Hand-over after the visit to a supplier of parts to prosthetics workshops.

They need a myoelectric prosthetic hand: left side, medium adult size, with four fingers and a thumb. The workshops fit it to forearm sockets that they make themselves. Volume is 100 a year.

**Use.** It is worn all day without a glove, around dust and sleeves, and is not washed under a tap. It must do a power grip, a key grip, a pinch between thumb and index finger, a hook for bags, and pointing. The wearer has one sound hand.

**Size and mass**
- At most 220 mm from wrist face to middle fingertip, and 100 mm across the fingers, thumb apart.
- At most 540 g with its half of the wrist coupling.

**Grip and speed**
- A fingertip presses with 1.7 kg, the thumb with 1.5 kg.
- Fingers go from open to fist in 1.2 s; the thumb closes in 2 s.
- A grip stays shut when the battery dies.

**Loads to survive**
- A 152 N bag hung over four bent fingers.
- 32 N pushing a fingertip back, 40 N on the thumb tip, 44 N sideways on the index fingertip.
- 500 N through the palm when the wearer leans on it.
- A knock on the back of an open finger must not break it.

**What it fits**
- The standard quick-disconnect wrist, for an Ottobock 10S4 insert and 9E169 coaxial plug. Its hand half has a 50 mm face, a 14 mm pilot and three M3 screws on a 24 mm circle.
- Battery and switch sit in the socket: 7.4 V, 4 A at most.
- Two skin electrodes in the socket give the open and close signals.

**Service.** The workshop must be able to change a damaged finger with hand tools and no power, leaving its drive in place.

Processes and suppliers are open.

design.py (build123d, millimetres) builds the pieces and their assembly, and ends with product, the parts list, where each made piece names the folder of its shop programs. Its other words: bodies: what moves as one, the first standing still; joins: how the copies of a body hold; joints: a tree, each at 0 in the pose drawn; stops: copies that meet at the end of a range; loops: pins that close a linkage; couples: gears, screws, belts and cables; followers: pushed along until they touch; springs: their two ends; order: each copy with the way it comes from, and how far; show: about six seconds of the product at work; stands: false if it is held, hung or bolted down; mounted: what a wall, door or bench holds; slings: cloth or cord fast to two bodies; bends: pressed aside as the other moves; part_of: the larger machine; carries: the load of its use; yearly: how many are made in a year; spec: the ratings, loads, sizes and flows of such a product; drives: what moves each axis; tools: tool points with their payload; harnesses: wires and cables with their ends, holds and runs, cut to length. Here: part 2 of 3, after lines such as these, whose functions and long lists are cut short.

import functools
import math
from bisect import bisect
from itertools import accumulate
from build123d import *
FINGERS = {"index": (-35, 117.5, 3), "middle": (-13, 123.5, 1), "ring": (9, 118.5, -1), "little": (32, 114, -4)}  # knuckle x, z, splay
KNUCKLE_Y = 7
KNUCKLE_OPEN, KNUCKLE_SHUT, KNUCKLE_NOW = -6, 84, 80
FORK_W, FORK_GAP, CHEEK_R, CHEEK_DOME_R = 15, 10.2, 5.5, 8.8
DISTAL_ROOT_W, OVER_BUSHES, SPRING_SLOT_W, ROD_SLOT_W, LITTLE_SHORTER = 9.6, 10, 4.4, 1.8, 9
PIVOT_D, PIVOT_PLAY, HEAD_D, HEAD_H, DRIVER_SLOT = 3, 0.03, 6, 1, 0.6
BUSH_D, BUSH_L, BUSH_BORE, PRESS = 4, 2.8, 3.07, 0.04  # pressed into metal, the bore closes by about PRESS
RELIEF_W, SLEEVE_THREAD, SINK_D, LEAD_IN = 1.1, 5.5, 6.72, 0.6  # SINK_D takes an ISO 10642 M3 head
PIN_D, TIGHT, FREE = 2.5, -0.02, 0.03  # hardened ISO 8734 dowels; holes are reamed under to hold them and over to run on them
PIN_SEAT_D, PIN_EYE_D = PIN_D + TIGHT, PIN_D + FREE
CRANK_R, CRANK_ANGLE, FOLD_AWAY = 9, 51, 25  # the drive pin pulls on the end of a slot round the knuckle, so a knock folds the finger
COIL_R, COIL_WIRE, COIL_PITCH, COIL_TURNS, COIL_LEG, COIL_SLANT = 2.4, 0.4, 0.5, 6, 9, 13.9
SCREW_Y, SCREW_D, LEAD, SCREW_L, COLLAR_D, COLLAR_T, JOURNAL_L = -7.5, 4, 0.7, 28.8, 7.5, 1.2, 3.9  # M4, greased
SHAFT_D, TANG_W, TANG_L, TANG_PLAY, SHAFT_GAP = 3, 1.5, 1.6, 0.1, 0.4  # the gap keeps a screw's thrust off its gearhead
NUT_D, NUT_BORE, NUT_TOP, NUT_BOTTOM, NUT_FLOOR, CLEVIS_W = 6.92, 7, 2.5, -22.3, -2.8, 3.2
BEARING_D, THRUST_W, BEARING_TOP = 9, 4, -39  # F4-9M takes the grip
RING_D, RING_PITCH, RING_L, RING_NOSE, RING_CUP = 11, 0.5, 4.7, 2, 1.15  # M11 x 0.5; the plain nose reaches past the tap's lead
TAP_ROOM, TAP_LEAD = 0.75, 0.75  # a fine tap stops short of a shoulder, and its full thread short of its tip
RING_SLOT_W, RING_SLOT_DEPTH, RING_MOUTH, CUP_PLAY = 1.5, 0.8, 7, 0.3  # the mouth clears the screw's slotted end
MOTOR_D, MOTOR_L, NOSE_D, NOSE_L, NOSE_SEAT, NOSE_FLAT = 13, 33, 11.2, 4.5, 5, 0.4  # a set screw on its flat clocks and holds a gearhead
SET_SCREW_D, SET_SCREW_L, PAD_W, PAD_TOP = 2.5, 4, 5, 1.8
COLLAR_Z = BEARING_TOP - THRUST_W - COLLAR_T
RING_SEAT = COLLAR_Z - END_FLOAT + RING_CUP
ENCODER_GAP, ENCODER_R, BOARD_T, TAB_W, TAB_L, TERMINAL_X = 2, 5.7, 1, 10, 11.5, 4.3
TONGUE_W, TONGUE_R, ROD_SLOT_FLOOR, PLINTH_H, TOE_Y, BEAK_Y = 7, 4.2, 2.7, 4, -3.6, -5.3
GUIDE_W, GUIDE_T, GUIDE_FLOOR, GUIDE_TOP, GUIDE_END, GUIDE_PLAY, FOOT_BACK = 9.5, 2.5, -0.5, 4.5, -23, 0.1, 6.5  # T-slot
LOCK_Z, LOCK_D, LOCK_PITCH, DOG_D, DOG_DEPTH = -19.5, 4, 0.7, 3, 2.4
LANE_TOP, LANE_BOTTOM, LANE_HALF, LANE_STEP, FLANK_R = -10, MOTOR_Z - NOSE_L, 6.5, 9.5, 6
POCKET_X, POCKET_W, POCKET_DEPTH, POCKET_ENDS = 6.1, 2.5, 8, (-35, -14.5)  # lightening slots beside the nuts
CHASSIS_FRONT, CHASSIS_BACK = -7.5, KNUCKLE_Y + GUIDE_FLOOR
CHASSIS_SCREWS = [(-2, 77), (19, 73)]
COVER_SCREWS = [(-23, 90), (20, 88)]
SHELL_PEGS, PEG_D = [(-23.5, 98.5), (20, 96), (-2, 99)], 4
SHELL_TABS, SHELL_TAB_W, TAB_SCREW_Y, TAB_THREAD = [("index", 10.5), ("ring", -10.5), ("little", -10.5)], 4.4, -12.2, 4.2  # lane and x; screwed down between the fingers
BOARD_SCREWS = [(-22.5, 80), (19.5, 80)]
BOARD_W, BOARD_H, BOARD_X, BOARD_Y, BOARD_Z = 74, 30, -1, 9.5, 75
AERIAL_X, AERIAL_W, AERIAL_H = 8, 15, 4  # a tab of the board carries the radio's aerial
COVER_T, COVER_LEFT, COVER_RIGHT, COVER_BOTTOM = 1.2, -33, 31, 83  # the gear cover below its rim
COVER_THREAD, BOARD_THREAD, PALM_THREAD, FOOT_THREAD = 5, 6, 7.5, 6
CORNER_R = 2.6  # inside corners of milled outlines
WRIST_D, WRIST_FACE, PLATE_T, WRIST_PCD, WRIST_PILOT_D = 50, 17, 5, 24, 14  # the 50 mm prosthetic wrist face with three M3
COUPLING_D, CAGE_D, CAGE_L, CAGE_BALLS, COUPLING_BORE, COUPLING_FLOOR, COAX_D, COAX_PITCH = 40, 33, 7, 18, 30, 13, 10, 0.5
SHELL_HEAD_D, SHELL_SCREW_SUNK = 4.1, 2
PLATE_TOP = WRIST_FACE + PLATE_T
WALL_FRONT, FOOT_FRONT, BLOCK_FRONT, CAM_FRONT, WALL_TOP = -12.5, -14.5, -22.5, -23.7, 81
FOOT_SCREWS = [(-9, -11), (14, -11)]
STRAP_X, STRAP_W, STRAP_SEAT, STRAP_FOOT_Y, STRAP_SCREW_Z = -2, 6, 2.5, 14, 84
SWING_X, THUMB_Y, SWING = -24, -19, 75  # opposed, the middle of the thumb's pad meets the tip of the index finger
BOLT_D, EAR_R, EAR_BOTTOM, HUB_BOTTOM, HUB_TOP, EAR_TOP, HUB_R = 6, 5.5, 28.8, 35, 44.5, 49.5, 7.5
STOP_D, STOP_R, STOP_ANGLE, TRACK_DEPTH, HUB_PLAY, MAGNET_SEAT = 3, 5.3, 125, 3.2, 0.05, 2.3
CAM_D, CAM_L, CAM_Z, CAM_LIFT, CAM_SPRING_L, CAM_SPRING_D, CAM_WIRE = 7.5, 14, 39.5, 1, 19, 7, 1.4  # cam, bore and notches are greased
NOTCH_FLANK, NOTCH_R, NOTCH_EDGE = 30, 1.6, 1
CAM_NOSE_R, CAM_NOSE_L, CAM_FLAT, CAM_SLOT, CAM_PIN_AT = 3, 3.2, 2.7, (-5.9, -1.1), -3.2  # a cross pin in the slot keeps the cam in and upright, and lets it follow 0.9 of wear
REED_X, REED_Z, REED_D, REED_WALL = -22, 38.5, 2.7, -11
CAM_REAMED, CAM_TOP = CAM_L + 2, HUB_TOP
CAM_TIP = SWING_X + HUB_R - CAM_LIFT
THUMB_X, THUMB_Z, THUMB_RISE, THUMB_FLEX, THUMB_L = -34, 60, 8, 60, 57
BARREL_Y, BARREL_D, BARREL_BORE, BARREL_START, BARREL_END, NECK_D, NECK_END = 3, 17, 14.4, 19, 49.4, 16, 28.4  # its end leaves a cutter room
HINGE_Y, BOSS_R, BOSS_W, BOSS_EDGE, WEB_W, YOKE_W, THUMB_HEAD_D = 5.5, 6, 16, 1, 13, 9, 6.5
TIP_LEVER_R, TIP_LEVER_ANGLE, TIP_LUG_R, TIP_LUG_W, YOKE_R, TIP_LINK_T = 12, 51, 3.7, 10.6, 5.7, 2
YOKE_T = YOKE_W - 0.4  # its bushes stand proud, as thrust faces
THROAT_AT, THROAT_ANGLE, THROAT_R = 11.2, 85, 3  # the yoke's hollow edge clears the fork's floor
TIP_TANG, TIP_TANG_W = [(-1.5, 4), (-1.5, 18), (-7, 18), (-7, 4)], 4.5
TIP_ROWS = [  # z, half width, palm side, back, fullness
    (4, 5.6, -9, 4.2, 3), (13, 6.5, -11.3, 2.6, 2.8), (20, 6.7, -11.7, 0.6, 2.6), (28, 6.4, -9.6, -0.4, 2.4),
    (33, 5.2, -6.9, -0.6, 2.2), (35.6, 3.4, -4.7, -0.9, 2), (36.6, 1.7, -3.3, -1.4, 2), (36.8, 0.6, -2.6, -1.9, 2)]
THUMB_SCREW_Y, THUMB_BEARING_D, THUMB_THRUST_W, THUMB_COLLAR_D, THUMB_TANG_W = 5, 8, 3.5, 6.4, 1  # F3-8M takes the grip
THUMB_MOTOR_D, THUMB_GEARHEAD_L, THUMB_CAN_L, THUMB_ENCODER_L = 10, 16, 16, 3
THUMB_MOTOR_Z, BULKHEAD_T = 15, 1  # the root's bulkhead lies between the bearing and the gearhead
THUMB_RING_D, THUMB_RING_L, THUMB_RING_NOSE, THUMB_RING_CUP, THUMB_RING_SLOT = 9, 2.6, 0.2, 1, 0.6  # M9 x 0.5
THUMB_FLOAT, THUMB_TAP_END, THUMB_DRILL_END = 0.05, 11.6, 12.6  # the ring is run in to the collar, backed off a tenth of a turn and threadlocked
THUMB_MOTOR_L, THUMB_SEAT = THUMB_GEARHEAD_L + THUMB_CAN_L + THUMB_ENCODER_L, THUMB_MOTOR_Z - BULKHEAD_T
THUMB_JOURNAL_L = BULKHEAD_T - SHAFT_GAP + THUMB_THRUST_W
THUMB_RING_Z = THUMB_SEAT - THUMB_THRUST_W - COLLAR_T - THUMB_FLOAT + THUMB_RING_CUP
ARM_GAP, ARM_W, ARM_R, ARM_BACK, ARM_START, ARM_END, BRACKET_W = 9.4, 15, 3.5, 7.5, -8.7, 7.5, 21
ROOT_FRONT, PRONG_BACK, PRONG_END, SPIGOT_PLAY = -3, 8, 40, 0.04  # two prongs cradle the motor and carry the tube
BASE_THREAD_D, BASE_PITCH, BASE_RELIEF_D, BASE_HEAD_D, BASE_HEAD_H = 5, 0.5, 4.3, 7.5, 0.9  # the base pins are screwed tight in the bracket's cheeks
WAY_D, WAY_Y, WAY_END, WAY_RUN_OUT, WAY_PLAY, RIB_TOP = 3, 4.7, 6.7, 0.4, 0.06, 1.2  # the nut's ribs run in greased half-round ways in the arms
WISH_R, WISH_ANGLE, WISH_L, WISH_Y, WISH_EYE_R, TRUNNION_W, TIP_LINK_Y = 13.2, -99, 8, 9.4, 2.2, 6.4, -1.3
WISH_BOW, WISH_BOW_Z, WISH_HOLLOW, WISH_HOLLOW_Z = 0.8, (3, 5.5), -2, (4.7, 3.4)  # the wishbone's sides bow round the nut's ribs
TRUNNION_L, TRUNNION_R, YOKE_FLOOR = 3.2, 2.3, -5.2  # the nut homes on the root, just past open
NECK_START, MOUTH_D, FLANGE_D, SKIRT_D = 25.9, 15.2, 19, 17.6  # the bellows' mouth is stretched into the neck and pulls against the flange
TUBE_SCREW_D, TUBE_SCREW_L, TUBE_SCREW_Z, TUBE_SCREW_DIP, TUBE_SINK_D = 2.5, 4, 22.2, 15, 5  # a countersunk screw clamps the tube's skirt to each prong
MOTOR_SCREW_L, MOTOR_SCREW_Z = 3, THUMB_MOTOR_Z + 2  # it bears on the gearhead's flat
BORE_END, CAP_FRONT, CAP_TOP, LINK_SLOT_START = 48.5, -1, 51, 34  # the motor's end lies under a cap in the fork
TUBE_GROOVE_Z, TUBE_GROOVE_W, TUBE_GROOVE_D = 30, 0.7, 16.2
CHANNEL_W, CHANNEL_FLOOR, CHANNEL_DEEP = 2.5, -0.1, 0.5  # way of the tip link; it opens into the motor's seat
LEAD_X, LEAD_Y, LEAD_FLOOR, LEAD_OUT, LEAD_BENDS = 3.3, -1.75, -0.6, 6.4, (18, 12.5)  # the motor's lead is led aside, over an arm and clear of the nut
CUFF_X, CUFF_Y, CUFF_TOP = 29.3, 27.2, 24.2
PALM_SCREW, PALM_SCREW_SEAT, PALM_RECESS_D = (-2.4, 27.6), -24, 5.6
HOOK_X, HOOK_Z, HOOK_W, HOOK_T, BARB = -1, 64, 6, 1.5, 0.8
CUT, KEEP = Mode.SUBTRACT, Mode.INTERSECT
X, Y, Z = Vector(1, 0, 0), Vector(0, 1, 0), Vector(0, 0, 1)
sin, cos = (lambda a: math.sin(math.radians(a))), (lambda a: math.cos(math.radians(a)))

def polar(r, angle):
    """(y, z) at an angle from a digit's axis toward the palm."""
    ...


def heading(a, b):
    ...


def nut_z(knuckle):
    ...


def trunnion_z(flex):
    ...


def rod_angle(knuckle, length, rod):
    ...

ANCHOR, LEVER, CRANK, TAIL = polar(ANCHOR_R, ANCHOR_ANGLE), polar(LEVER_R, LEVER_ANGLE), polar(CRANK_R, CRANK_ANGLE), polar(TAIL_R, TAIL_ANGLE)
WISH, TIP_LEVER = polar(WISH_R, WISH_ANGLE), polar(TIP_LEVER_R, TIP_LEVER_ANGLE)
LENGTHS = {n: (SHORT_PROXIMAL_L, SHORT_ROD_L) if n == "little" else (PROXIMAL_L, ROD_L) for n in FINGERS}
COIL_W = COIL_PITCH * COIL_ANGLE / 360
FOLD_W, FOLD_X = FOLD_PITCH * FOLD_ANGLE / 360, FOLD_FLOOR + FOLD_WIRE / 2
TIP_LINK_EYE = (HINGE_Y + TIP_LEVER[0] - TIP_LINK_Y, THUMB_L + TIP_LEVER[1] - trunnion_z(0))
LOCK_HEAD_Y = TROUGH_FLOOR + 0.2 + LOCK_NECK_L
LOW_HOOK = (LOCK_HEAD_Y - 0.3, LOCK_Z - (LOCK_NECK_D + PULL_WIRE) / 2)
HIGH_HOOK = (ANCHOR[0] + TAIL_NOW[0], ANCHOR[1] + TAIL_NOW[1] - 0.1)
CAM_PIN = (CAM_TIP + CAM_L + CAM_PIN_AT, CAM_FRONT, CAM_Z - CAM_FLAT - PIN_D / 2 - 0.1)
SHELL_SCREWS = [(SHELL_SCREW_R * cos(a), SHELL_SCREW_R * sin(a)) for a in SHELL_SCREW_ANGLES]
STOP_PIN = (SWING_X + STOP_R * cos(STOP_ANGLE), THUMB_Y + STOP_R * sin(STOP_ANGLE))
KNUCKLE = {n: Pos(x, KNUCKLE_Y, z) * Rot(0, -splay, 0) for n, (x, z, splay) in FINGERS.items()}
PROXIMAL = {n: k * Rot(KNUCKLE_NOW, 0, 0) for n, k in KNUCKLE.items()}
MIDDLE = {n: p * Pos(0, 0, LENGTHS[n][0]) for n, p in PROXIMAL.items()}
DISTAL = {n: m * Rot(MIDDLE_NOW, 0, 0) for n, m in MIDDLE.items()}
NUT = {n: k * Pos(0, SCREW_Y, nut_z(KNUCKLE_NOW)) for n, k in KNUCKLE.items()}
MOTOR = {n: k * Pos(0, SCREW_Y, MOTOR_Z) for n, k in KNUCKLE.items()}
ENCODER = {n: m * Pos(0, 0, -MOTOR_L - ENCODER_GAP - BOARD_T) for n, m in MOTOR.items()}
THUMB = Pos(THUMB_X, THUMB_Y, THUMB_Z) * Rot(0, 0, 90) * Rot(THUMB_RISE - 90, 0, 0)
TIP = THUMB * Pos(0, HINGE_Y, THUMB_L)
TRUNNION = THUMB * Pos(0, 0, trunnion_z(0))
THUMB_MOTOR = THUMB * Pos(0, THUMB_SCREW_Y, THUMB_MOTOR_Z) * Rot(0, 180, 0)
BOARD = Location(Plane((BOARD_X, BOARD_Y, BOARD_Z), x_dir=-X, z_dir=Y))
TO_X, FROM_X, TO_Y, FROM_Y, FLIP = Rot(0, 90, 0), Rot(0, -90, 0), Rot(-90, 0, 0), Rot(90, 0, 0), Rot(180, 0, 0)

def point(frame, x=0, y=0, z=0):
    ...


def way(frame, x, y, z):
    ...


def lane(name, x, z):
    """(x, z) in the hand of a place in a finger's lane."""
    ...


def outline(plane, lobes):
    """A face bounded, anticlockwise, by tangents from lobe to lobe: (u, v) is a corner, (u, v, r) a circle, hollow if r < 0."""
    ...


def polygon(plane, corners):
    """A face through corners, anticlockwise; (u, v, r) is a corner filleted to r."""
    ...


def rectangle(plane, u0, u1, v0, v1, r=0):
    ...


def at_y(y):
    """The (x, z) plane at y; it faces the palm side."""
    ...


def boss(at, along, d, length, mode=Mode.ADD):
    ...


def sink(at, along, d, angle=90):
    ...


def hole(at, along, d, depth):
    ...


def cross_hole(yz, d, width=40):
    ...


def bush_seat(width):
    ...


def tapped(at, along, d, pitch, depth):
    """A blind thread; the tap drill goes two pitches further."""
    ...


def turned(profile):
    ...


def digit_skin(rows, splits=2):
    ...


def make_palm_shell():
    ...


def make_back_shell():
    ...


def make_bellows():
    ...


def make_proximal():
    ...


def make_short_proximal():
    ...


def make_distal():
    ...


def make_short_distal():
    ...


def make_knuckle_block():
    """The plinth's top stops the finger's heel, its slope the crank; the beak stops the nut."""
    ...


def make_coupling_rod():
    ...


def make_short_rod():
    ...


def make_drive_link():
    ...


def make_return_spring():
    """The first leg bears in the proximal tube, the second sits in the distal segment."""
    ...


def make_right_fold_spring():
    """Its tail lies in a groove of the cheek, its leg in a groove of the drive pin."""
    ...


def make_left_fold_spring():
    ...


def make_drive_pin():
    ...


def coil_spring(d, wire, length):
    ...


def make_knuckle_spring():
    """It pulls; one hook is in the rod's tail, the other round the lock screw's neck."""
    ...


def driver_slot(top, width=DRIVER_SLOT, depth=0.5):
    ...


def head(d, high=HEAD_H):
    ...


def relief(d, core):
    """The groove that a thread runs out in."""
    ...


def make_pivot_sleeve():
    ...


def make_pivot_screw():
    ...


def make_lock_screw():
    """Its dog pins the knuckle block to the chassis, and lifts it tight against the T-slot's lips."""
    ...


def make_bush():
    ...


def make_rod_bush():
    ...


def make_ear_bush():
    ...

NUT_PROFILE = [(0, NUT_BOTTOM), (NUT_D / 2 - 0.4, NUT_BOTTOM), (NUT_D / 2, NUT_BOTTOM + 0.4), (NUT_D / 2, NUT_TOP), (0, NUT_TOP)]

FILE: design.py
def make_lead_nut():
    with BuildPart() as part:
        turned(NUT_PROFILE)
        hole((0, 0, NUT_BOTTOM), Z, SCREW_D, NUT_FLOOR - NUT_BOTTOM + 0.8)
        hole((0, 0, NUT_BOTTOM), Z, SCREW_D - LEAD, NUT_TOP - NUT_BOTTOM)
        extrude(rectangle(Plane.YZ, -5, 5, NUT_FLOOR, 5), amount=CLEVIS_W / 2, both=True, mode=CUT)
        cross_hole((0, 0), PIN_SEAT_D)
    return part.part


THREAD_START, THUMB_THREAD_START = JOURNAL_L + COLLAR_T + THRUST_W - 1, THUMB_JOURNAL_L + COLLAR_T + 1.3
THUMB_SCREW_L = THUMB_MOTOR_Z - SHAFT_GAP - ARM_START


def screw_profile(length, journal, bore, collar_d):
    r, j, collar = SCREW_D / 2, (bore - FREE) / 2, journal + COLLAR_T
    return [(0, 0), (j - 0.2, 0), (j, 0.2), (j, journal), (collar_d / 2, journal), (collar_d / 2, collar), (r, collar), (r, length - 0.6), (r - 0.6, length), (0, length)]


def lead_screw(length, journal, bore, collar_d, slot):
    """The collar lies between a thrust ball bearing and a bronze face; the slot takes the gearhead's tang."""
    with BuildPart() as part:
        turned(screw_profile(length, journal, bore, collar_d))
        extrude(rectangle(Plane.YZ, -slot / 2, slot / 2, -1, TANG_L), amount=5, both=True, mode=CUT)
    return part.part


def make_lead_screw():
    return lead_screw(SCREW_L, JOURNAL_L, SCREW_D, COLLAR_D, TANG_W)


def make_thumb_screw():
    return lead_screw(THUMB_SCREW_L, THUMB_JOURNAL_L, SHAFT_D, THUMB_COLLAR_D, THUMB_TANG_W)


def ring_profile(d, length, nose):
    r, core = d / 2, d / 2 - 0.32
    return [(0, 0), *[(core, z) for z in sorted({0, nose - 0.2})], (r, nose), (r, length), (0, length)]


def thrust_ring(profile, bore, cup_d, cup, slot, mouth=0):
    """It closes the bearing seat and guides the screw; the floor of its cup takes a push on the back of the digit."""
    length = profile[-1][1]
    with BuildPart() as part:
        turned(profile)
        hole((0, 0, 0), Z, bore, length)
        hole((0, 0, 0), Z, cup_d, cup)
        if mouth:
            sink((0, 0, length), -Z, mouth)
        driver_slot(length, RING_SLOT_W, slot)
    return part.part


FINGER_RING = (ring_profile(RING_D, RING_L, RING_NOSE), SCREW_D, COLLAR_D + CUP_PLAY, RING_CUP, RING_SLOT_DEPTH, RING_MOUTH)
THUMB_RING = (ring_profile(THUMB_RING_D, THUMB_RING_L, THUMB_RING_NOSE), SCREW_D + FREE, THUMB_COLLAR_D + CUP_PLAY, THUMB_RING_CUP, THUMB_RING_SLOT)


def make_thrust_ring():
    """Screwed tight on a shoulder at z = 0."""
    return thrust_ring(*FINGER_RING)


def make_thumb_thrust_ring():
    """It has no shoulder: a tube key over the screw turns it to set the end float."""
    return thrust_ring(*THUMB_RING)


def make_encoder_board():
    with BuildPart() as part:
        extrude(outline(Plane.XY, [(0, 0, ENCODER_R), (TAB_W / 2 - 1, TAB_L - 1, 1), (1 - TAB_W / 2, TAB_L - 1, 1)]), amount=BOARD_T)
        for x in (TERMINAL_X, -TERMINAL_X):
            hole((x, 0, 0), Z, 0.9, BOARD_T)
    return part.part


BOARD_HOLES = [(BOARD_X - x, z - BOARD_Z) for x, z in BOARD_SCREWS]


def make_main_board():
    with BuildPart() as part:
        with BuildSketch():
            Rectangle(BOARD_W, BOARD_H)
            with Locations((AERIAL_X, BOARD_H / 2)):
                Rectangle(AERIAL_W, 2 * AERIAL_H)
            fillet(vertices(), 1)
            with Locations(*BOARD_HOLES):
                Circle(1.1, mode=CUT)
        extrude(amount=BOARD_T)
    return part.part


# ================================================================ chassis
def knuckle_line():
    """The front chassis' stepped top edge between its outer lanes, from the little finger to the index."""
    points = []
    for a, b in (("little", "ring"), ("ring", "middle"), ("middle", "index")):
        high, low, side = (b, a, 1) if FINGERS[b][1] > FINGERS[a][1] else (a, b, -1)
        top = lane(high, side * LANE_HALF, LANE_TOP)
        splay = FINGERS[high][2]
        drop = ((KNUCKLE[low].inverse() * Pos(top[0], 0, top[1])).position.Z - LANE_TOP) / cos(splay - FINGERS[low][2])
        points += [(*lane(high, side * LANE_HALF, LANE_TOP - drop), CORNER_R), top][::side]
    return points


def motor_line():
    """Its stepped bottom edge, from the index to the little finger."""
    points = []
    for a, b in (("index", "middle"), ("middle", "ring"), ("ring", "little")):
        high, low, side = (b, a, -1) if FINGERS[b][1] > FINGERS[a][1] else (a, b, 1)
        top = lane(high, side * LANE_STEP, LANE_BOTTOM)
        across = (KNUCKLE[low].inverse() * Pos(top[0], 0, top[1])).position.X
        points += [(*top, CORNER_R), lane(low, across, LANE_BOTTOM)][::side]
    return points


POCKETS = [[lane(name, side * POCKET_X, z) for z in POCKET_ENDS] for name in FINGERS for side in (-1, 1)][1:-1]


def make_front_chassis():
    edge = [lane("index", -LANE_HALF, LANE_BOTTOM), *motor_line(), lane("little", LANE_HALF, LANE_BOTTOM),
            lane("little", LANE_HALF, LANE_TOP), *knuckle_line(), lane("index", -LANE_HALF, LANE_TOP)]
    front, thick = CHASSIS_FRONT - KNUCKLE_Y, CHASSIS_BACK - CHASSIS_FRONT
    stem, lip = TONGUE_W / 2 + GUIDE_PLAY, GUIDE_FLOOR + GUIDE_T
    with BuildPart() as part:
        extrude(polygon(at_y(CHASSIS_BACK), edge), amount=thick)
        for name, side in (("index", -1), ("little", 1)):
            flank = [(LANE_HALF + 1, front - 1), (LANE_HALF + 1, 0), (LANE_HALF, 0), (LANE_HALF, front, FLANK_R), (-1, front), (-1, front - 1)]
            extrude(KNUCKLE[name] * polygon(Plane((0, 0, 0), x_dir=X * side, z_dir=Z * side), flank), amount=1 - LANE_BOTTOM, both=True, mode=CUT)
        for k in KNUCKLE.values():
            for side in (1, -1):
                rail = [(GUIDE_W / 2, GUIDE_FLOOR), (LANE_HALF, GUIDE_FLOOR), (LANE_HALF, GUIDE_TOP), (stem, GUIDE_TOP), (stem, lip), (GUIDE_W / 2, lip)]
                middle = Plane((0, 0, (LANE_TOP + GUIDE_END) / 2), x_dir=X * side, z_dir=Z * side)
                extrude(k * polygon(middle, rail), amount=(LANE_TOP - GUIDE_END) / 2, both=True)
            mouth, up = point(k, 0, SCREW_Y, LANE_BOTTOM), way(k, 0, 0, 1)
            hole(mouth, up, NUT_BORE, -LANE_BOTTOM)
            hole(mouth, up, BEARING_D, BEARING_TOP - LANE_BOTTOM)
            hole(mouth, up, RING_D - RING_PITCH, RING_SEAT - LANE_BOTTOM)
            hole(mouth, up, RING_D, RING_SEAT - LANE_BOTTOM - TAP_ROOM)
            hole(mouth, up, NOSE_D, NOSE_SEAT)
            sink(mouth, up, NOSE_D + LEAD_IN)
            extrude(k * rectangle(at_y(PAD_TOP), -PAD_W / 2, PAD_W / 2, LANE_BOTTOM, LANE_BOTTOM + PAD_W), amount=PAD_TOP - GUIDE_FLOOR)
            hole(point(k, 0, PAD_TOP, LANE_BOTTOM + PAD_W / 2), -Y, SET_SCREW_D, PAD_TOP - SCREW_Y)
            hole(point(k, 0, GUIDE_FLOOR, LOCK_Z), -Y, DOG_D, DOG_DEPTH)
        for ends in POCKETS:
            extrude(outline(at_y(CHASSIS_FRONT), [(*end, POCKET_W / 2) for end in ends]), amount=-POCKET_DEPTH, mode=CUT)
        for name, x in SHELL_TABS:
            tapped(point(KNUCKLE[name], x, TAB_SCREW_Y, LANE_TOP), Vector(way(KNUCKLE[name], *-Z)), 2, 0.4, TAB_THREAD)
        extrude(rectangle(at_y(CHASSIS_BACK), STRAP_X - STRAP_W / 2 - 0.1, STRAP_X + STRAP_W / 2 + 0.1, 55, STRAP_SCREW_Z + 7.5, CORNER_R), amount=CHASSIS_BACK - STRAP_SEAT, mode=CUT)
        for x, z in (*CHASSIS_SCREWS, (STRAP_X, STRAP_SCREW_Z)):
            hole((x, CHASSIS_FRONT, z), Y, 3, thick)
        for x, z in BOARD_SCREWS:
            boss((x, CHASSIS_BACK, z), Y, 4.5, BOARD_Y - CHASSIS_BACK)
            tapped((x, BOARD_Y, z), -Y, 2, 0.4, BOARD_THREAD)
        for x, z in COVER_SCREWS:
            tapped((x, CHASSIS_FRONT, z), Y, 2, 0.4, COVER_THREAD)
        for x, z in SHELL_PEGS:
            hole((x, CHASSIS_FRONT, z), Y, PEG_D, thick)
            sink((x, CHASSIS_FRONT, z), Y, PEG_D + 0.8)
    return part.part


def make_gear_cover():
    top = [lane("little", COVER_RIGHT - FINGERS["little"][0], LANE_TOP), *knuckle_line(), lane("index", COVER_LEFT - FINGERS["index"][0], LANE_TOP)]
    with BuildPart() as part:
        extrude(polygon(at_y(CHASSIS_FRONT), [(COVER_LEFT + 1, COVER_BOTTOM, 3), (COVER_RIGHT - 1, COVER_BOTTOM, 3), *top]), amount=COVER_T + 1)
        below_rim = [(x + COVER_T * (1 if x < FINGERS["middle"][0] else -1), z - COVER_T) for x, z, *_ in top]
        extrude(polygon(at_y(CHASSIS_FRONT - COVER_T), [(COVER_LEFT + 2.5, COVER_BOTTOM - 1), (COVER_RIGHT - 2.5, COVER_BOTTOM - 1), *below_rim]), amount=2, mode=CUT)
        for places, d in ((COVER_SCREWS, 2.4), (SHELL_PEGS[:2], PEG_D + 0.4)):
            for x, z in places:
                hole((x, CHASSIS_FRONT, z), -Y, d, 4)
    return part.part


def make_rear_chassis():
    left, cam_end = SWING_X + HUB_R + 1, CAM_TIP + CAM_L + CAM_SPRING_L
    with BuildPart() as part:
        extrude(polygon(at_y(CHASSIS_FRONT), [(left, PLATE_TOP), (18, PLATE_TOP), (18, EAR_BOTTOM, 5), (24, 40, 5), (24, WALL_TOP, 5), (-7, WALL_TOP, 4), (-7, 60, 5), (left, EAR_TOP)]), amount=CHASSIS_FRONT - WALL_FRONT)
        extrude(rectangle(at_y(CHASSIS_FRONT), left, cam_end + 2, PLATE_TOP, CAM_Z), amount=CHASSIS_FRONT - FOOT_FRONT)
        block = [(-6.5, CUFF_TOP), (1.7, CUFF_TOP), (1.7, CAM_Z - 6.5, CORNER_R), (6, CAM_Z - 6.5), (6, CAM_Z), (left, CAM_Z), (left, EAR_BOTTOM), (-6.5, EAR_BOTTOM, CORNER_R)]
        extrude(polygon(at_y(CHASSIS_FRONT), block), amount=CHASSIS_FRONT - BLOCK_FRONT)
        barrel = [(left, CAM_Z - 4), (-11.5, CAM_Z - 4, CORNER_R), (-9, CAM_Z - 6.5), (cam_end + 2, CAM_Z - 6.5), (cam_end + 2, CAM_TOP, 2), (left, CAM_TOP)]
        extrude(polygon(at_y(CHASSIS_FRONT), barrel), amount=CHASSIS_FRONT - CAM_FRONT)
        blend = [(left + 2.5, WALL_FRONT - 4.2, -4.2), (left + 3, WALL_FRONT)]
        for z0, z1, root in ((EAR_BOTTOM, HUB_BOTTOM, [(left, BLOCK_FRONT)]), (HUB_TOP, EAR_TOP, blend)):
            ear = [(SWING_X, THUMB_Y, EAR_R), *root, (left, CHASSIS_FRONT), (SWING_X - EAR_R, CHASSIS_FRONT)]
            extrude(outline(Plane.XY.offset(z0), ear), amount=z1 - z0)
        web = [(SWING_X - EAR_R, HUB_BOTTOM), (left, EAR_BOTTOM), (left, EAR_TOP), (SWING_X - EAR_R, HUB_TOP), (REED_X - 3, HUB_TOP, CORNER_R), (REED_X - 3, HUB_BOTTOM, CORNER_R)]
        extrude(polygon(at_y(CHASSIS_FRONT), web), amount=CHASSIS_FRONT - REED_WALL)
        extrude(rectangle(at_y(CHASSIS_FRONT), 8, 18, 47, 64, 4), amount=10, mode=CUT)
        extrude(rectangle(at_y(CHASSIS_FRONT), HOOK_X - HOOK_W / 2 - 1.8, HOOK_X + HOOK_W / 2 + 1.8, HOOK_Z - 5, HOOK_Z, 1.6), amount=10, mode=CUT)
        hole((SWING_X, THUMB_Y, HUB_TOP), Z, BOLT_D, 10)
        hole((SWING_X, THUMB_Y, HUB_BOTTOM), -Z, 5, 10)
        hole((*STOP_PIN, HUB_TOP), Z, STOP_D + TIGHT, 10)
        hole(CAM_PIN, Y, PIN_SEAT_D, CHASSIS_FRONT - CAM_FRONT)
        hole((left, THUMB_Y, CAM_Z), X, CAM_D - 0.2, cam_end - left)
        hole((left, THUMB_Y, CAM_Z), X, CAM_D, CAM_REAMED)
        hole((REED_X, CHASSIS_FRONT, REED_Z), -Y, REED_D + 0.1, 5)
        tapped((PALM_SCREW[0], BLOCK_FRONT, PALM_SCREW[1]), Y, 2.5, 0.45, PALM_THREAD)
        for x, y in FOOT_SCREWS:
            tapped((x, y, PLATE_TOP), Z, 3, 0.5, FOOT_THREAD)
        for x, z in CHASSIS_SCREWS:
            hole((x, WALL_FRONT, z), Y, 3.4, 10)
            sink((x, WALL_FRONT, z), Y, SINK_D)
    return part.part


def make_chassis_link():
    back, foot = STRAP_SEAT + STRAP_W, STRAP_FOOT_Y - STRAP_W / 2
    with BuildPart() as part:
        extrude(polygon(Plane.YZ, [(foot, PLATE_TOP), (foot + STRAP_W, PLATE_TOP), (foot + STRAP_W, 34, 8), (back, 48, 4), (back, STRAP_SCREW_Z + 4.5), (STRAP_SEAT, STRAP_SCREW_Z + 4.5),
                                   (STRAP_SEAT, 46, 8), (foot, 32, 4)]), amount=STRAP_W / 2, both=True)
        tapped((0, STRAP_FOOT_Y, PLATE_TOP), Z, 3, 0.5, FOOT_THREAD)
        hole((0, back, STRAP_SCREW_Z), -Y, 3.4, STRAP_W)
        sink((0, back, STRAP_SCREW_Z), -Y, SINK_D)
    return part.part


WRIST_SCREWS = [(WRIST_PCD / 2 * cos(a), WRIST_PCD / 2 * sin(a)) for a in (30, 150, 270)]
PLATE_SCREWS = [*FOOT_SCREWS, (STRAP_X, STRAP_FOOT_Y)]
PLATE_PROFILE = [(0, 0), (WRIST_D / 2 - 0.4, 0), (WRIST_D / 2, 0.4), (WRIST_D / 2, PLATE_T), (0, PLATE_T)]


def make_wrist_plate():
    with BuildPart() as part:
        turned(PLATE_PROFILE)
        hole((0, 0, 0), Z, WRIST_PILOT_D, PLATE_T)
        sink((0, 0, 0), Z, WRIST_PILOT_D + 1)
        for x, y in WRIST_SCREWS:
            hole((x, y, 0), Z, 3, PLATE_T)
        for x, y in PLATE_SCREWS:
            hole((x, y, 0), Z, 3.4, PLATE_T)
            sink((x, y, 0), Z, SINK_D)
        for x, y in SHELL_SCREWS:
            hole((x, y, 0), Z, 2.4, PLATE_T)
            hole((x, y, 0), Z, SHELL_HEAD_D, SHELL_SCREW_SUNK)
    return part.part


# ================================================================ thumb
WISH_PIN = point(THUMB, 0, *WISH)
BRACKET_WAIST, BRACKET_STEP, CHEEK_T = HUB_TOP - HUB_PLAY, 49, (BRACKET_W - ARM_W) / 2 - 0.1
NOTCH_AT = HUB_R - CAM_LIFT + CAM_NOSE_R - CAM_NOSE_R / cos(NOTCH_FLANK)


def make_thumb_bracket():
    """Its origin lies on the swing axis, at the height of the floor."""
    pivot, wish, back = THUMB_X - SWING_X, WISH_PIN[0] - SWING_X, -EAR_R - 0.3
    bottom, top, half = HUB_BOTTOM + HUB_PLAY, HUB_TOP - HUB_PLAY, BRACKET_W / 2
    with BuildPart() as part:
        extrude(outline(Plane.XZ, [(-HUB_R, bottom), (HUB_R + 1, bottom), (HUB_R + 1, top), (back, top), (pivot, THUMB_Z, back - pivot), (wish, WISH_PIN[2], 3.5)]), amount=half, both=True)
        plan = [(0, 0, HUB_R), (back + 1, HUB_R), (back + 1, half + 1), (-20, half + 1), (-20, -half - 1), (back + 1, -half - 1), (back + 1, -HUB_R)]
        extrude(outline(Plane.XY, plan), amount=80, mode=KEEP)
        for gap, floor in ((ARM_GAP, top), (BRACKET_W - 2 * CHEEK_T, BRACKET_STEP)):
            extrude(rectangle(Plane.XZ, -20, 0, floor, 80), amount=gap / 2, both=True, mode=CUT)
        for y in (-HUB_R, half):  # slim below the cheeks, where the bellows folds
            extrude(rectangle(at_y(y), -20, 0, 0, BRACKET_WAIST), amount=half - HUB_R, mode=CUT)
        for angle in (0, -SWING):
            seat, rise, run = Rot(0, 0, angle), NOTCH_AT + 4 * sin(NOTCH_FLANK), 4 * cos(NOTCH_FLANK)
            extrude(polygon(Plane(seat), [(NOTCH_AT, 0, NOTCH_R), (rise, -run), (rise, run)]), amount=HUB_TOP, mode=CUT)
            fillet([part.edges().filter_by(Axis.Z).sort_by_distance(point(seat, HUB_R, y, CAM_Z))[0] for y in (2.2, -2.2)], NOTCH_EDGE)
        hole((0, 0, 0), Z, BOLT_D, 80)
        sink((0, 0, top), -Z, BOLT_D + LEAD_IN)
        with BuildSketch(Plane.XY.offset(top)):
            with BuildLine():
                track = CenterArc((0, 0), STOP_R, STOP_ANGLE - SWING, SWING)
            SlotArc(track, STOP_D + 0.06)
        extrude(amount=-TRACK_DEPTH, mode=CUT)
        hole((0, HUB_R, REED_Z), -Y, 3.1, MAGNET_SEAT)
        hole((pivot, -half, THUMB_Z), Y, BASE_THREAD_D, BRACKET_W)
        hole((wish, -half, WISH_PIN[2]), Y, PIN_SEAT_D, BRACKET_W)
    return part.part


BOLT_THREAD, BOLT_L = HUB_BOTTOM - EAR_BOTTOM, EAR_TOP - HUB_BOTTOM
BOLT_PROFILE = [(0, -BOLT_THREAD), (2, -BOLT_THREAD), (2.5, 0.5 - BOLT_THREAD), (2.5, 0), *head(BOLT_D - 0.05, BOLT_L)]
BASE_PIN_L, BASE_PIN_R = CHEEK_T + BUSH_L, (PIVOT_D - PIVOT_PLAY) / 2
BASE_PIN_PROFILE = [(0, -BASE_PIN_L), (BASE_PIN_R - 0.2, -BASE_PIN_L), (BASE_PIN_R, 0.2 - BASE_PIN_L), (BASE_PIN_R, -CHEEK_T), (BASE_RELIEF_D / 2, -CHEEK_T),
                    (BASE_THREAD_D / 2, 0.2 - CHEEK_T), (BASE_THREAD_D / 2, 0), *head(BASE_HEAD_D, BASE_HEAD_H)]
CAM_BODY_D = CAM_D - 0.06


def make_thumb_bolt():
    """Its shoulder is screwed down on the lower ear; its slotted end lies flush in the upper one."""
    with BuildPart() as part:
        turned(BOLT_PROFILE)
        relief(5, 4.3)
        driver_slot(BOLT_L, 1, 1)
    return part.part


def make_base_pin():
    with BuildPart() as part:
        turned(BASE_PIN_PROFILE)
        relief(BASE_THREAD_D, BASE_RELIEF_D)
        driver_slot(BASE_HEAD_H)
    return part.part


def make_detent_cam():
    with BuildPart() as part:
        boss((0, 0, 0), -Z, CAM_BODY_D, CAM_L)
        shoulder = CAM_NOSE_L - CAM_L
        nose = [(0, CAM_NOSE_R - CAM_L, CAM_NOSE_R), (CAM_NOSE_R, shoulder), (CAM_D, shoulder), (CAM_D, 0), (-CAM_D, 0), (-CAM_D, shoulder), (-CAM_NOSE_R, shoulder)]
        extrude(outline(Plane.YZ, nose), amount=CAM_D, both=True, mode=KEEP)
        extrude(rectangle(Plane.XZ, CAM_FLAT, CAM_D, *CAM_SLOT), amount=CAM_D, both=True, mode=CUT)
    return part.part


def make_cam_spring():
    return coil_spring(CAM_SPRING_D, CAM_WIRE, CAM_SPRING_L)


TUBE_SCREWS = [Pos(0, 0, TUBE_SCREW_Z) * Rot(0, 0, angle) * TO_X for angle in (-TUBE_SCREW_DIP, 180 + TUBE_SCREW_DIP)]  # from the tube's axis outward
LEAD_WAY = [(LEAD_X, PRONG_END + 1), (LEAD_X, LEAD_BENDS[0]), (LEAD_OUT, LEAD_BENDS[1]), (LEAD_OUT, ARM_END - 1.5)]


def make_thumb_root():
    notch = trunnion_z(0) + 0.2  # the tip link's pin is pressed in through it
    with BuildPart() as part:
        boss((0, BARREL_Y, ARM_END), Z, BARREL_D, BARREL_START - ARM_END)
        boss((0, BARREL_Y, BARREL_START), Z, BARREL_BORE - SPIGOT_PLAY, PRONG_END - BARREL_START)
        extrude(rectangle(Plane.YZ, -10, 15, ARM_START, ARM_END), amount=ARM_W / 2, both=True)
        side = [(0, 0, ARM_R), (3.5, ARM_START + 1.5, 1.5), (ARM_BACK - 2.5, ARM_START + 2.5, 2.5), (ARM_BACK, ARM_END), (12, ARM_END), (12, BARREL_START), (PRONG_BACK, BARREL_START), (PRONG_BACK, PRONG_END),
                (ROOT_FRONT, PRONG_END), (ROOT_FRONT, ARM_END), (TIP_LINK_Y, ARM_END - 1.6, -1.6), (TIP_LINK_Y, notch, -1.6)]
        extrude(outline(Plane.YZ, side), amount=ARM_W / 2, both=True, mode=KEEP)
        extrude(rectangle(Plane.YZ, -10, 15, ARM_START, ARM_END), amount=ARM_GAP / 2, both=True, mode=CUT)
        for floor, start in ((CHANNEL_FLOOR, ARM_END), (CHANNEL_DEEP, THUMB_MOTOR_Z)):
            extrude(outline(at_y(floor), [(0, z, CHANNEL_W / 2) for z in (start, PRONG_END)]), amount=5, mode=CUT)
        for ends in zip(LEAD_WAY, LEAD_WAY[1:]):
            extrude(outline(at_y(LEAD_FLOOR), [(*end, CHANNEL_W / 2) for end in ends]), amount=5, mode=CUT)
        hole((0, THUMB_SCREW_Y, THUMB_MOTOR_Z), Z, THUMB_MOTOR_D, THUMB_MOTOR_L)
        for d, end in ((THUMB_RING_D, THUMB_TAP_END), (THUMB_RING_D - RING_PITCH, THUMB_DRILL_END), (THUMB_BEARING_D, THUMB_SEAT), (SHAFT_D + 0.2, THUMB_MOTOR_Z)):
            hole((0, THUMB_SCREW_Y, ARM_END), Z, d, end - ARM_END)
        for x in (ARM_GAP / 2, -ARM_GAP / 2):
            hole((x, WAY_Y, WAY_END), -Z, WAY_D, 20)
            hole((x, WAY_Y, WAY_END), Z, WAY_D - 0.2, WAY_RUN_OUT)
        bush_seat(ARM_W)
        hole((0, THUMB_SCREW_Y, MOTOR_SCREW_Z), -X, SET_SCREW_D, 10)
        for place in TUBE_SCREWS:
            hole((0, BARREL_Y, TUBE_SCREW_Z), way(place, *Z), TUBE_SCREW_D, 10)
    return part.part

BARREL_PROFILE = [(0, BARREL_START), (SKIRT_D / 2, BARREL_START), (SKIRT_D / 2, NECK_START - 1.1), (FLANGE_D / 2, NECK_START - 0.6), (FLANGE_D / 2, NECK_START), (NECK_D / 2, NECK_START), (NECK_D / 2, NECK_END),
                  (BARREL_D / 2, NECK_END), (BARREL_D / 2, BARREL_END), (0, BARREL_END)]
MOTOR_ROOM_D, MOTOR_ROOM_END = THUMB_MOTOR_D + 0.2, THUMB_MOTOR_Z + THUMB_MOTOR_L + 0.2


def make_thumb_tube():
    """Its origin lies on its own axis."""
    hinge, gap = (HINGE_Y - BARREL_Y, THUMB_L), YOKE_W / 2 + 0.1
    with BuildPart() as part:
        boss((-BOSS_W / 2, *hinge), X, 2 * BOSS_R, BOSS_W)
        fillet(part.edges().filter_by(GeomType.CIRCLE), BOSS_EDGE)
        extrude(polygon(Plane.YZ, [(-5.4, BARREL_END), (5.4, BARREL_END), (5.4, THUMB_L), (hinge[0] - BOSS_R + 0.1, THUMB_L + 0.5)]), amount=WEB_W / 2, both=True)
        turned(BARREL_PROFILE)
        revolve(rectangle(Plane.XZ, TUBE_GROOVE_D / 2, BARREL_D, TUBE_GROOVE_Z, TUBE_GROOVE_Z + TUBE_GROOVE_W), Axis.Z, mode=CUT)
        extrude(rectangle(Plane.XZ, -gap, gap, BARREL_END, 70, 0.9), amount=12, both=True, mode=CUT)
        with BuildSketch(Plane.XY.offset(BARREL_END)):
            add(rectangle(Plane.XY, -gap, gap, CAP_FRONT - BARREL_Y, BARREL_D))
            Circle(BARREL_D / 2, mode=KEEP)
        extrude(amount=CAP_TOP - BARREL_END)
        hole((0, 0, BARREL_START), Z, BARREL_BORE, BORE_END - BARREL_START)
        hole((0, THUMB_SCREW_Y - BARREL_Y, BORE_END), Z, MOTOR_ROOM_D, MOTOR_ROOM_END - BORE_END)
        sink((0, 0, BARREL_START), Z, BARREL_BORE + LEAD_IN)
        extrude(outline(at_y(CHANNEL_DEEP - BARREL_Y), [(0, z, CHANNEL_W / 2) for z in (LINK_SLOT_START, CAP_TOP + 1)]), amount=8, mode=CUT)
        cross_hole(hinge, PIVOT_D)
        for side in (1, -1):
            hole((side * FORK_W / 2, *hinge), X * side, THUMB_HEAD_D + 0.3, 2)
        for place in TUBE_SCREWS:
            hole(point(place), way(place, *Z), TUBE_SCREW_D + 0.2, 10)
            sink(point(place, z=SKIRT_D / 2), way(place, *-Z), TUBE_SINK_D)
    return part.part


def make_trunnion_nut():
    with BuildPart() as part:
        extrude(outline(Plane.YZ, [(WISH_Y, 0, TRUNNION_R), (TIP_LINK_Y, 0, TRUNNION_R), (1.2, -TRUNNION_L), (8, -TRUNNION_L)]), amount=TRUNNION_W / 2, both=True)
        extrude(outline(Plane.XY.offset(-TRUNNION_L), [(x, WAY_Y, (WAY_D - WAY_PLAY) / 2) for x in (ARM_GAP / 2, -ARM_GAP / 2)]), amount=TRUNNION_L + RIB_TOP)
        extrude(rectangle(Plane.YZ, -6, TIP_LINK_Y + 2.4, -6, 6), amount=TIP_LINK_T / 2 + 0.1, both=True, mode=CUT)
        hole((0, THUMB_SCREW_Y, -6), Z, SCREW_D, 12)
        cross_hole((WISH_Y, 0), PIN_EYE_D)
        cross_hole((TIP_LINK_Y, 0), PIN_EYE_D)
    return part.part


def make_wishbone():
    bow, hollow = [(WISH_BOW, z, WISH_EYE_R) for z in WISH_BOW_Z], [(WISH_HOLLOW, z, -1.6) for z in WISH_HOLLOW_Z]
    with BuildPart() as part:
        extrude(outline(Plane.YZ, [(0, 0, WISH_EYE_R), *bow, (0, WISH_L, WISH_EYE_R), *hollow]), amount=ARM_GAP / 2 - 0.1, both=True)
        extrude(rectangle(Plane.YZ, -5, 5, WISH_EYE_R, 15), amount=TRUNNION_W / 2 + 0.1, both=True, mode=CUT)
        cross_hole((0, 0), PIN_EYE_D)
        cross_hole((0, WISH_L), PIN_SEAT_D)
    return part.part


def make_tip_link():
    y, z = TIP_LINK_EYE
    with BuildPart() as part:
        extrude(outline(Plane.YZ, [(0, 0, 1.9), (1.35, 2.1, -0.5), (0.9, z - 17), (y, z, 2.5), (y - 2.6, z - 5.2, -1.5), (-2.8, z - 15), (-4, z - 21, -3), (-3, 2.6, -2)]), amount=TIP_LINK_T / 2, both=True)
        cross_hole((0, 0), PIN_SEAT_D)
        cross_hole(TIP_LINK_EYE, PIVOT_D)
    return part.part


LINK_PIN_L = 8
LINK_PIN_PROFILE = [(0, 0), (1.35, 0), ((PIVOT_D - PIVOT_PLAY) / 2, 0.3), ((PIVOT_D - PIVOT_PLAY) / 2, LINK_PIN_L), (0, LINK_PIN_L)]


def make_link_pin():
    with BuildPart() as part:
        turned(LINK_PIN_PROFILE)
        hole((0, 0, 0), Z, 2, LINK_PIN_L)
    return part.part


def make_tip_yoke():
    with BuildPart() as part:
        extrude(outline(Plane.YZ, [(0, 0, YOKE_R), (*TIP_LEVER, TIP_LUG_R), (*polar(THROAT_AT, THROAT_ANGLE), -THROAT_R)]), amount=YOKE_T / 2, both=True)
        boss((-TIP_LUG_W / 2, *TIP_LEVER), X, 2 * TIP_LUG_R, TIP_LUG_W)
        extrude(polygon(Plane.YZ, TIP_TANG), amount=TIP_TANG_W / 2, both=True)
        extrude(outline(at_y(YOKE_FLOOR), [(0, -8, CHANNEL_W / 2), (0, TIP_LEVER[1] + TIP_LUG_R, CHANNEL_W / 2)]), amount=12, mode=CUT)
        bush_seat(YOKE_T)
        cross_hole(TIP_LEVER, PIVOT_D)
        for side in (1, -1):
            hole((side * LINK_PIN_L / 2, *TIP_LEVER), X * side, 4.4, 3)
    return part.part


def make_thumb_tip():
    (back, _), (_, end), (front, _), (_, start) = TIP_TANG
    with BuildPart() as part:
        add(digit_skin(TIP_ROWS, 4))
        extrude(outline(Plane.YZ, [(0, 0, BOSS_R + 0.4), (*TIP_LEVER, TIP_LUG_R + 0.2), (-14, 0)]), amount=10, both=True, mode=CUT)
        extrude(polygon(Plane.YZ, [(back + 3, start), (back + 0.2, 9), (back + 0.2, end), (front - 0.2, end), (front - 0.2, 13.5), (front - 2.4, 10), (front, start)]), amount=TIP_TANG_W / 2 + 0.2, both=True, mode=CUT)
    return part.part


# ================================================================ bought parts
def gearmotor(d, length, nose_d, nose_l):
    """Nose face at z = 0, body below; the nose has a flat toward +y."""
    with BuildPart() as part:
        nose, r = nose_d / 2 - 0.01, d / 2 - 0.01
        shoulder = [(r, -nose_l), (nose, -nose_l)] if nose_d < d else []
        turned([(0, -length), (r - 0.4, -length), (r, 0.4 - length), (r, -length / 2 - 0.3), (r - 0.3, -length / 2), (r, 0.3 - length / 2), *shoulder, (nose, -0.2), (nose - 0.2, 0), (0, 0)])
        extrude(rectangle(Plane.YZ, nose_d / 2 - NOSE_FLAT, d, -nose_l, -0.5), amount=d, both=True, mode=CUT)
        hole((0, 0, 0), -Z, SHAFT_D + 0.04, 7)
    return part.part


def make_finger_motor():
    with BuildPart() as part:
        add(gearmotor(MOTOR_D, MOTOR_L, NOSE_D, NOSE_L))
        for x in (TERMINAL_X, -TERMINAL_X):
            boss((x, 0, -MOTOR_L), -Z, 0.8, ENCODER_GAP + BOARD_T + 0.4)
    return part.part


LEAD_EXIT = THUMB_MOTOR_Z + THUMB_MOTOR_L - THUMB_ENCODER_L


def make_thumb_motor():
    with BuildPart() as part:
        add(gearmotor(THUMB_MOTOR_D, THUMB_MOTOR_L, THUMB_MOTOR_D, NOSE_L), rotation=(0, 0, -90))
        extrude(outline(Plane.XY.offset(THUMB_MOTOR_Z - LEAD_EXIT), [(0, 0, 1.1), (-LEAD_X, LEAD_Y - THUMB_SCREW_Y, 1.1)]), amount=-1.2)
    return part.part


def output_shaft(slot):
    with BuildPart() as part:
        boss((0, 0, -7), Z, SHAFT_D, 7 + TANG_L)
        for y in ((slot - TANG_PLAY) / 2, (TANG_PLAY - slot) / 2 - 2):
            extrude(rectangle(Plane.YZ, y, y + 2, 0, TANG_L), amount=2, both=True, mode=CUT)
    return part.part


def shaft_washer(bore, d, width):
    """A thrust bearing's turning washer, with the caged balls."""
    with BuildPart() as part:
        revolve(rectangle(Plane.XZ, bore / 2, d / 2 - 0.1, 0, 1), Axis.Z)
        revolve(rectangle(Plane.XZ, bore / 2 + 0.3, d / 2 - 0.3, 1, width - 1.02), Axis.Z)
    return part.part


def housing_washer(bore, d, width):
    with BuildPart() as part:
        revolve(rectangle(Plane.XZ, bore / 2 + 0.1, d / 2, width - 1, width), Axis.Z)
    return part.part


def dowel(length, d=PIN_D):
    with BuildPart() as part:
        Cylinder(d / 2, length, align=(Align.CENTER, Align.CENTER, Align.MIN))
        chamfer(part.edges().filter_by(GeomType.CIRCLE), 0.2)
    return part.part


def screw(d, length, kind):
    """ISO 4762 cap, ISO 10642 countersunk, ISO 7046 flat head, ISO 7045 pan head or ISO 4026 set screw."""
    r = d / 2
    top = {"cap": [(r, 0), (0.85 * d + 0.2, 0), (0.85 * d + 0.2, d, 0.2), (0, d)], "countersunk": [(r, -0.62 * d), (1.12 * d, 0), (0, 0)],
           "flat": [(r, -0.5 * d), (0.94 * d, -0.06 * d), (0.94 * d, 0), (0, 0)], "pan": [(r, 0), (d, 0), (d, 0.36 * d), (0.6 * d, 0.8 * d), (0, 0.8 * d)], "set": [(r, 0), (0, 0)]}[kind]
    with BuildPart() as part:
        turned([(0, -length), (0.38 * d, -length), (r, 0.12 * d - length), *top])
        with BuildSketch(Plane.XY.offset(top[-1][1])):
            if kind in ("flat", "pan"):
                Rectangle(d, 0.25 * d)
                Rectangle(0.25 * d, d)
            else:
                RegularPolygon({"cap": d - 0.5, "countersunk": 2, "set": 0.6 * d - 0.3}[kind] / 2, 6, major_radius=False)
        extrude(amount=-(0.36 if kind == "flat" else 0.5) * d, mode=CUT)
    return part.part


def make_insert():
    with BuildPart() as part:
        revolve(rectangle(Plane.XZ, 1, 1.5, -4, 0), Axis.Z)
    return part.part


def make_wrist_coupling():
    """Hand side of the quick-disconnect wrist, for an Ottobock 10S4 coupling insert: ball cage, release ring and ratchet flange."""
    cage, rim, pilot, ratchet = CAGE_D / 2, COUPLING_D / 2, WRIST_PILOT_D / 2 - 0.04, COUPLING_FLOOR - 1
    with BuildPart() as part:
        turned([(0, 0), (cage - 1, 0), (cage, 1), (cage, CAGE_L), (cage + 1, CAGE_L), (cage + 1, CAGE_L + 1), (cage + 2, CAGE_L + 1), (cage + 2, ratchet), (rim, ratchet), (rim, WRIST_FACE),
                (pilot, WRIST_FACE), (pilot, WRIST_FACE + 1.6), (pilot - 0.4, WRIST_FACE + 2), (0, WRIST_FACE + 2)])
        with Locations((0, 0, CAGE_L / 2)), PolarLocations(cage - 0.7, CAGE_BALLS, 10):
            Sphere(1.5)
        with Locations((0, 0, ratchet)), PolarLocations(rim + 0.3, 2 * CAGE_BALLS, 5):
            Cylinder(1.3, 4, mode=CUT)
        hole((0, 0, 0), Z, COUPLING_BORE, COUPLING_FLOOR)
        hole((0, 0, 0), Z, COAX_D, WRIST_FACE + 2)
        for x, y in WRIST_SCREWS:
            hole((x, y, 0), Z, 3.4, WRIST_FACE)
    return part.part


def make_wrist_socket():
    """Four contact rings in a stepped bore, for the forearm's Ottobock 9E169 coaxial plug; the shoulder is at z = 0."""
    with BuildPart() as part:
        turned([(0, -11), (7, -11, 0.5), (7, 0), (COAX_D / 2, 0), (COAX_D / 2, 6), (0, 6)])
        for k, d in enumerate((8, 6, 4, 2), 1):
            hole((0, 0, -11), Z, d, 2.5 * k)
    return part.part


def across(frame, yz, length):
    """The place of a pin that lies along a digit's x, centred."""
    return frame * Pos(-length / 2, *yz) * TO_X


def both_sides(frame, x, yz=(0, 0)):
    return [frame * Pos(x, *yz) * TO_X, frame * Pos(-x, *yz) * FROM_X]


LINK_ANGLE = heading((SCREW_Y, nut_z(KNUCKLE_NOW)), polar(CRANK_R, CRANK_ANGLE + KNUCKLE_NOW))
ROD = {n: k * Pos(0, *ANCHOR) * Rot(rod_angle(KNUCKLE_NOW, *LENGTHS[n]), 0, 0) for n, k in KNUCKLE.items()}

if __name__ == "__main__":
    proximal, distal, knuckle_block, rod, link, nut = make_proximal(), make_distal(), make_knuckle_block(), make_coupling_rod(), make_drive_link(), make_lead_nut()
    return_spring, sleeve, sleeve_screw, bush = make_return_spring(), make_pivot_sleeve(), make_pivot_screw(), make_bush()
    finger_screw, motor, shaft, encoder, insert = make_lead_screw(), make_finger_motor(), output_shaft(TANG_W), make_encoder_board(), make_insert()
    finger_ring, rod_bush, lock_screw, knuckle_spring = make_thrust_ring(), make_rod_bush(), make_lock_screw(), make_knuckle_spring()
    turning, standing = (washer(SCREW_D, BEARING_D, THRUST_W) for washer in (shaft_washer, housing_washer))
    pin, base_pin, drive_pin, ear_bush = {length: dowel(length) for length in (6, 8, 10, 20)}, make_base_pin(), make_drive_pin(), make_ear_bush()
    right_spring, left_spring, in_cheek = make_right_fold_spring(), make_left_fold_spring(), Plane((0, 0, 0), x_dir=Y, z_dir=-X).location
    long_fingers, hinges = ("index", "middle", "ring"), [*PROXIMAL.values(), *MIDDLE.values()]
    collars, thumb_seat = [k * Pos(0, SCREW_Y, COLLAR_Z + COLLAR_T) for k in KNUCKLE.values()], THUMB * Pos(0, THUMB_SCREW_Y, THUMB_SEAT)
    bushes = [*[p for n in FINGERS for p in both_sides(KNUCKLE[n], TONGUE_W / 2) + both_sides(DISTAL[n], OVER_BUSHES / 2)], *both_sides(THUMB, ARM_W / 2), *both_sides(TIP, YOKE_W / 2)]
    assembly = Compound(children=[
        Pos() * make_front_chassis(),  # Front chassis-1
        Pos() * make_rear_chassis(),  # Rear chassis-1
        Pos(STRAP_X, 0, 0) * make_chassis_link(),  # Chassis link-1
        Pos(0, 0, WRIST_FACE) * make_wrist_plate(),  # Wrist plate-1
        Pos() * make_wrist_coupling(),  # Wrist coupling-1
        Pos(0, 0, COUPLING_FLOOR) * make_wrist_socket(),  # Wrist socket-1
        Pos() * make_palm_shell(),  # Palm shell-1
        Pos() * make_back_shell(),  # Back shell-1
        Pos() * make_bellows(),  # Bellows-1
        Pos() * make_gear_cover(),  # Gear cover-1
        BOARD * make_main_board(),  # Main board-1
        *[k * knuckle_block for k in KNUCKLE.values()],  # Knuckle block
        *[PROXIMAL[n] * proximal for n in long_fingers],  # Proximal
        PROXIMAL["little"] * make_short_proximal(),  # Short proximal-1
        *[DISTAL[n] * distal for n in long_fingers],  # Distal
        DISTAL["little"] * make_short_distal(),  # Short distal-1
        *[ROD[n] * rod for n in long_fingers],  # Coupling rod
        ROD["little"] * make_short_rod(),  # Short rod-1
        *[m * Rot(COIL_SLANT + 90, 0, 0) * Pos(-COIL_W / 2, 0, 0) * TO_X * return_spring for m in MIDDLE.values()],  # Return spring
        *[k * Pos(0, *LOW_HOOK) * Rot(heading(LOW_HOOK, HIGH_HOOK), 0, 0) * knuckle_spring for k in KNUCKLE.values()],  # Knuckle spring
        *[p * Pos(-FOLD_X, 0, 0) * in_cheek * right_spring for p in PROXIMAL.values()],  # Right fold spring
        *[p * Pos(FOLD_X, 0, 0) * in_cheek * left_spring for p in PROXIMAL.values()],  # Left fold spring
        *[h * Pos(FORK_W / 2, 0, 0) * TO_X * sleeve for h in hinges],  # Pivot sleeve
        *[h * Pos(-FORK_W / 2, 0, 0) * FROM_X * sleeve_screw for h in hinges],  # Pivot screw
        *[p * bush for p in bushes],  # Bush
        *[p * rod_bush for d in DISTAL.values() for p in both_sides(d, DISTAL_ROOT_W / 2, LEVER)],  # Rod bush
        *[p * ear_bush for k in KNUCKLE.values() for p in both_sides(k, TONGUE_W / 2, ANCHOR)],  # Ear bush
        *[n * Rot(LINK_ANGLE, 0, 0) * link for n in NUT.values()],  # Drive link
        *[n * nut for n in NUT.values()],  # Lead nut
        *[m * Pos(0, 0, SHAFT_GAP) * finger_screw for m in MOTOR.values()],  # Lead screw
        *[k * Pos(0, SCREW_Y, RING_SEAT) * FLIP * finger_ring for k in KNUCKLE.values()],  # Thrust ring
        *[c * turning for c in collars],  # Thrust shaft washer
        *[c * standing for c in collars],  # Thrust housing washer
        *[m * motor for m in MOTOR.values()],  # Finger motor
        *[m * shaft for m in MOTOR.values()],  # Finger motor shaft
        *[e * encoder for e in ENCODER.values()],  # Encoder board
        *[across(k, ANCHOR, 6) * pin[6] for k in KNUCKLE.values()],  # Short pin
        *[across(n, (0, 0), 6) * pin[6] for n in NUT.values()],  # Short pin
        across(TRUNNION, (TIP_LINK_Y, 0), 6) * pin[6],  # Short pin-9
        *[across(d, LEVER, 8) * pin[8] for d in DISTAL.values()],  # Rod pin
        *[p * Pos(0, *CRANK) * TO_X * drive_pin for p in PROXIMAL.values()],  # Drive pin
        *[k * Pos(0, LOCK_HEAD_Y, LOCK_Z) * TO_Y * lock_screw for k in KNUCKLE.values()],  # Lock screw
        *[m * Pos(0, NOSE_D / 2 - NOSE_FLAT + SET_SCREW_L, PAD_W / 2 - NOSE_L) * TO_Y * screw(SET_SCREW_D, SET_SCREW_L, "set") for m in MOTOR.values()],  # Set screw
        Pos(SWING_X, THUMB_Y, 0) * make_thumb_bracket(),  # Thumb bracket-1
        Pos(SWING_X, THUMB_Y, HUB_BOTTOM) * make_thumb_bolt(),  # Thumb bolt-1
        Pos(*STOP_PIN, EAR_TOP - 8) * dowel(8, STOP_D),  # Stop pin-1
        Pos(*CAM_PIN) * TO_Y * pin[10],  # Cam pin-1
        Pos(CAM_TIP + CAM_L, THUMB_Y, CAM_Z) * TO_X * make_detent_cam(),  # Detent cam-1
        Pos(CAM_TIP + CAM_L, THUMB_Y, CAM_Z) * TO_X * make_cam_spring(),  # Cam spring-1
        Pos(SWING_X, THUMB_Y + HUB_R - MAGNET_SEAT, REED_Z) * TO_Y * dowel(2, 3),  # Magnet-1
        Pos(REED_X, REED_WALL, REED_Z) * TO_Y * dowel(10, REED_D),  # Reed switch-1
        THUMB * make_thumb_root(),  # Thumb root-1
        *[p * base_pin for p in both_sides(THUMB, BRACKET_W / 2)],  # Base pin
        THUMB * Pos(0, BARREL_Y, 0) * make_thumb_tube(),  # Thumb tube-1
        *[THUMB * Pos(0, BARREL_Y, 0) * p * Pos(0, 0, SKIRT_D / 2) * screw(TUBE_SCREW_D, TUBE_SCREW_L, "flat") for p in TUBE_SCREWS],  # Tube screw
        THUMB * Pos(NOSE_FLAT - THUMB_MOTOR_D / 2 - MOTOR_SCREW_L, THUMB_SCREW_Y, MOTOR_SCREW_Z) * FROM_X * screw(SET_SCREW_D, MOTOR_SCREW_L, "set"),  # Motor screw-1
        THUMB_MOTOR * make_thumb_motor(),  # Thumb motor-1
        THUMB_MOTOR * output_shaft(THUMB_TANG_W),  # Thumb motor shaft-1
        THUMB_MOTOR * Pos(0, 0, SHAFT_GAP) * make_thumb_screw(),  # Thumb screw-1
        THUMB * Pos(0, THUMB_SCREW_Y, THUMB_RING_Z) * FLIP * make_thumb_thrust_ring(),  # Thumb thrust ring-1
        thumb_seat * Pos(0, 0, -THUMB_THRUST_W) * shaft_washer(SHAFT_D, THUMB_BEARING_D, THUMB_THRUST_W),  # Thumb thrust shaft washer-1
        thumb_seat * Pos(0, 0, -THUMB_THRUST_W) * housing_washer(SHAFT_D, THUMB_BEARING_D, THUMB_THRUST_W),  # Thumb thrust housing washer-1
        TRUNNION * make_trunnion_nut(),  # Trunnion nut-1
        THUMB * Pos(0, *WISH) * Rot(heading(WISH, (WISH_Y, trunnion_z(0))), 0, 0) * make_wishbone(),  # Wishbone-1
        across(THUMB, WISH, 20) * pin[20],  # Wishbone pin-1
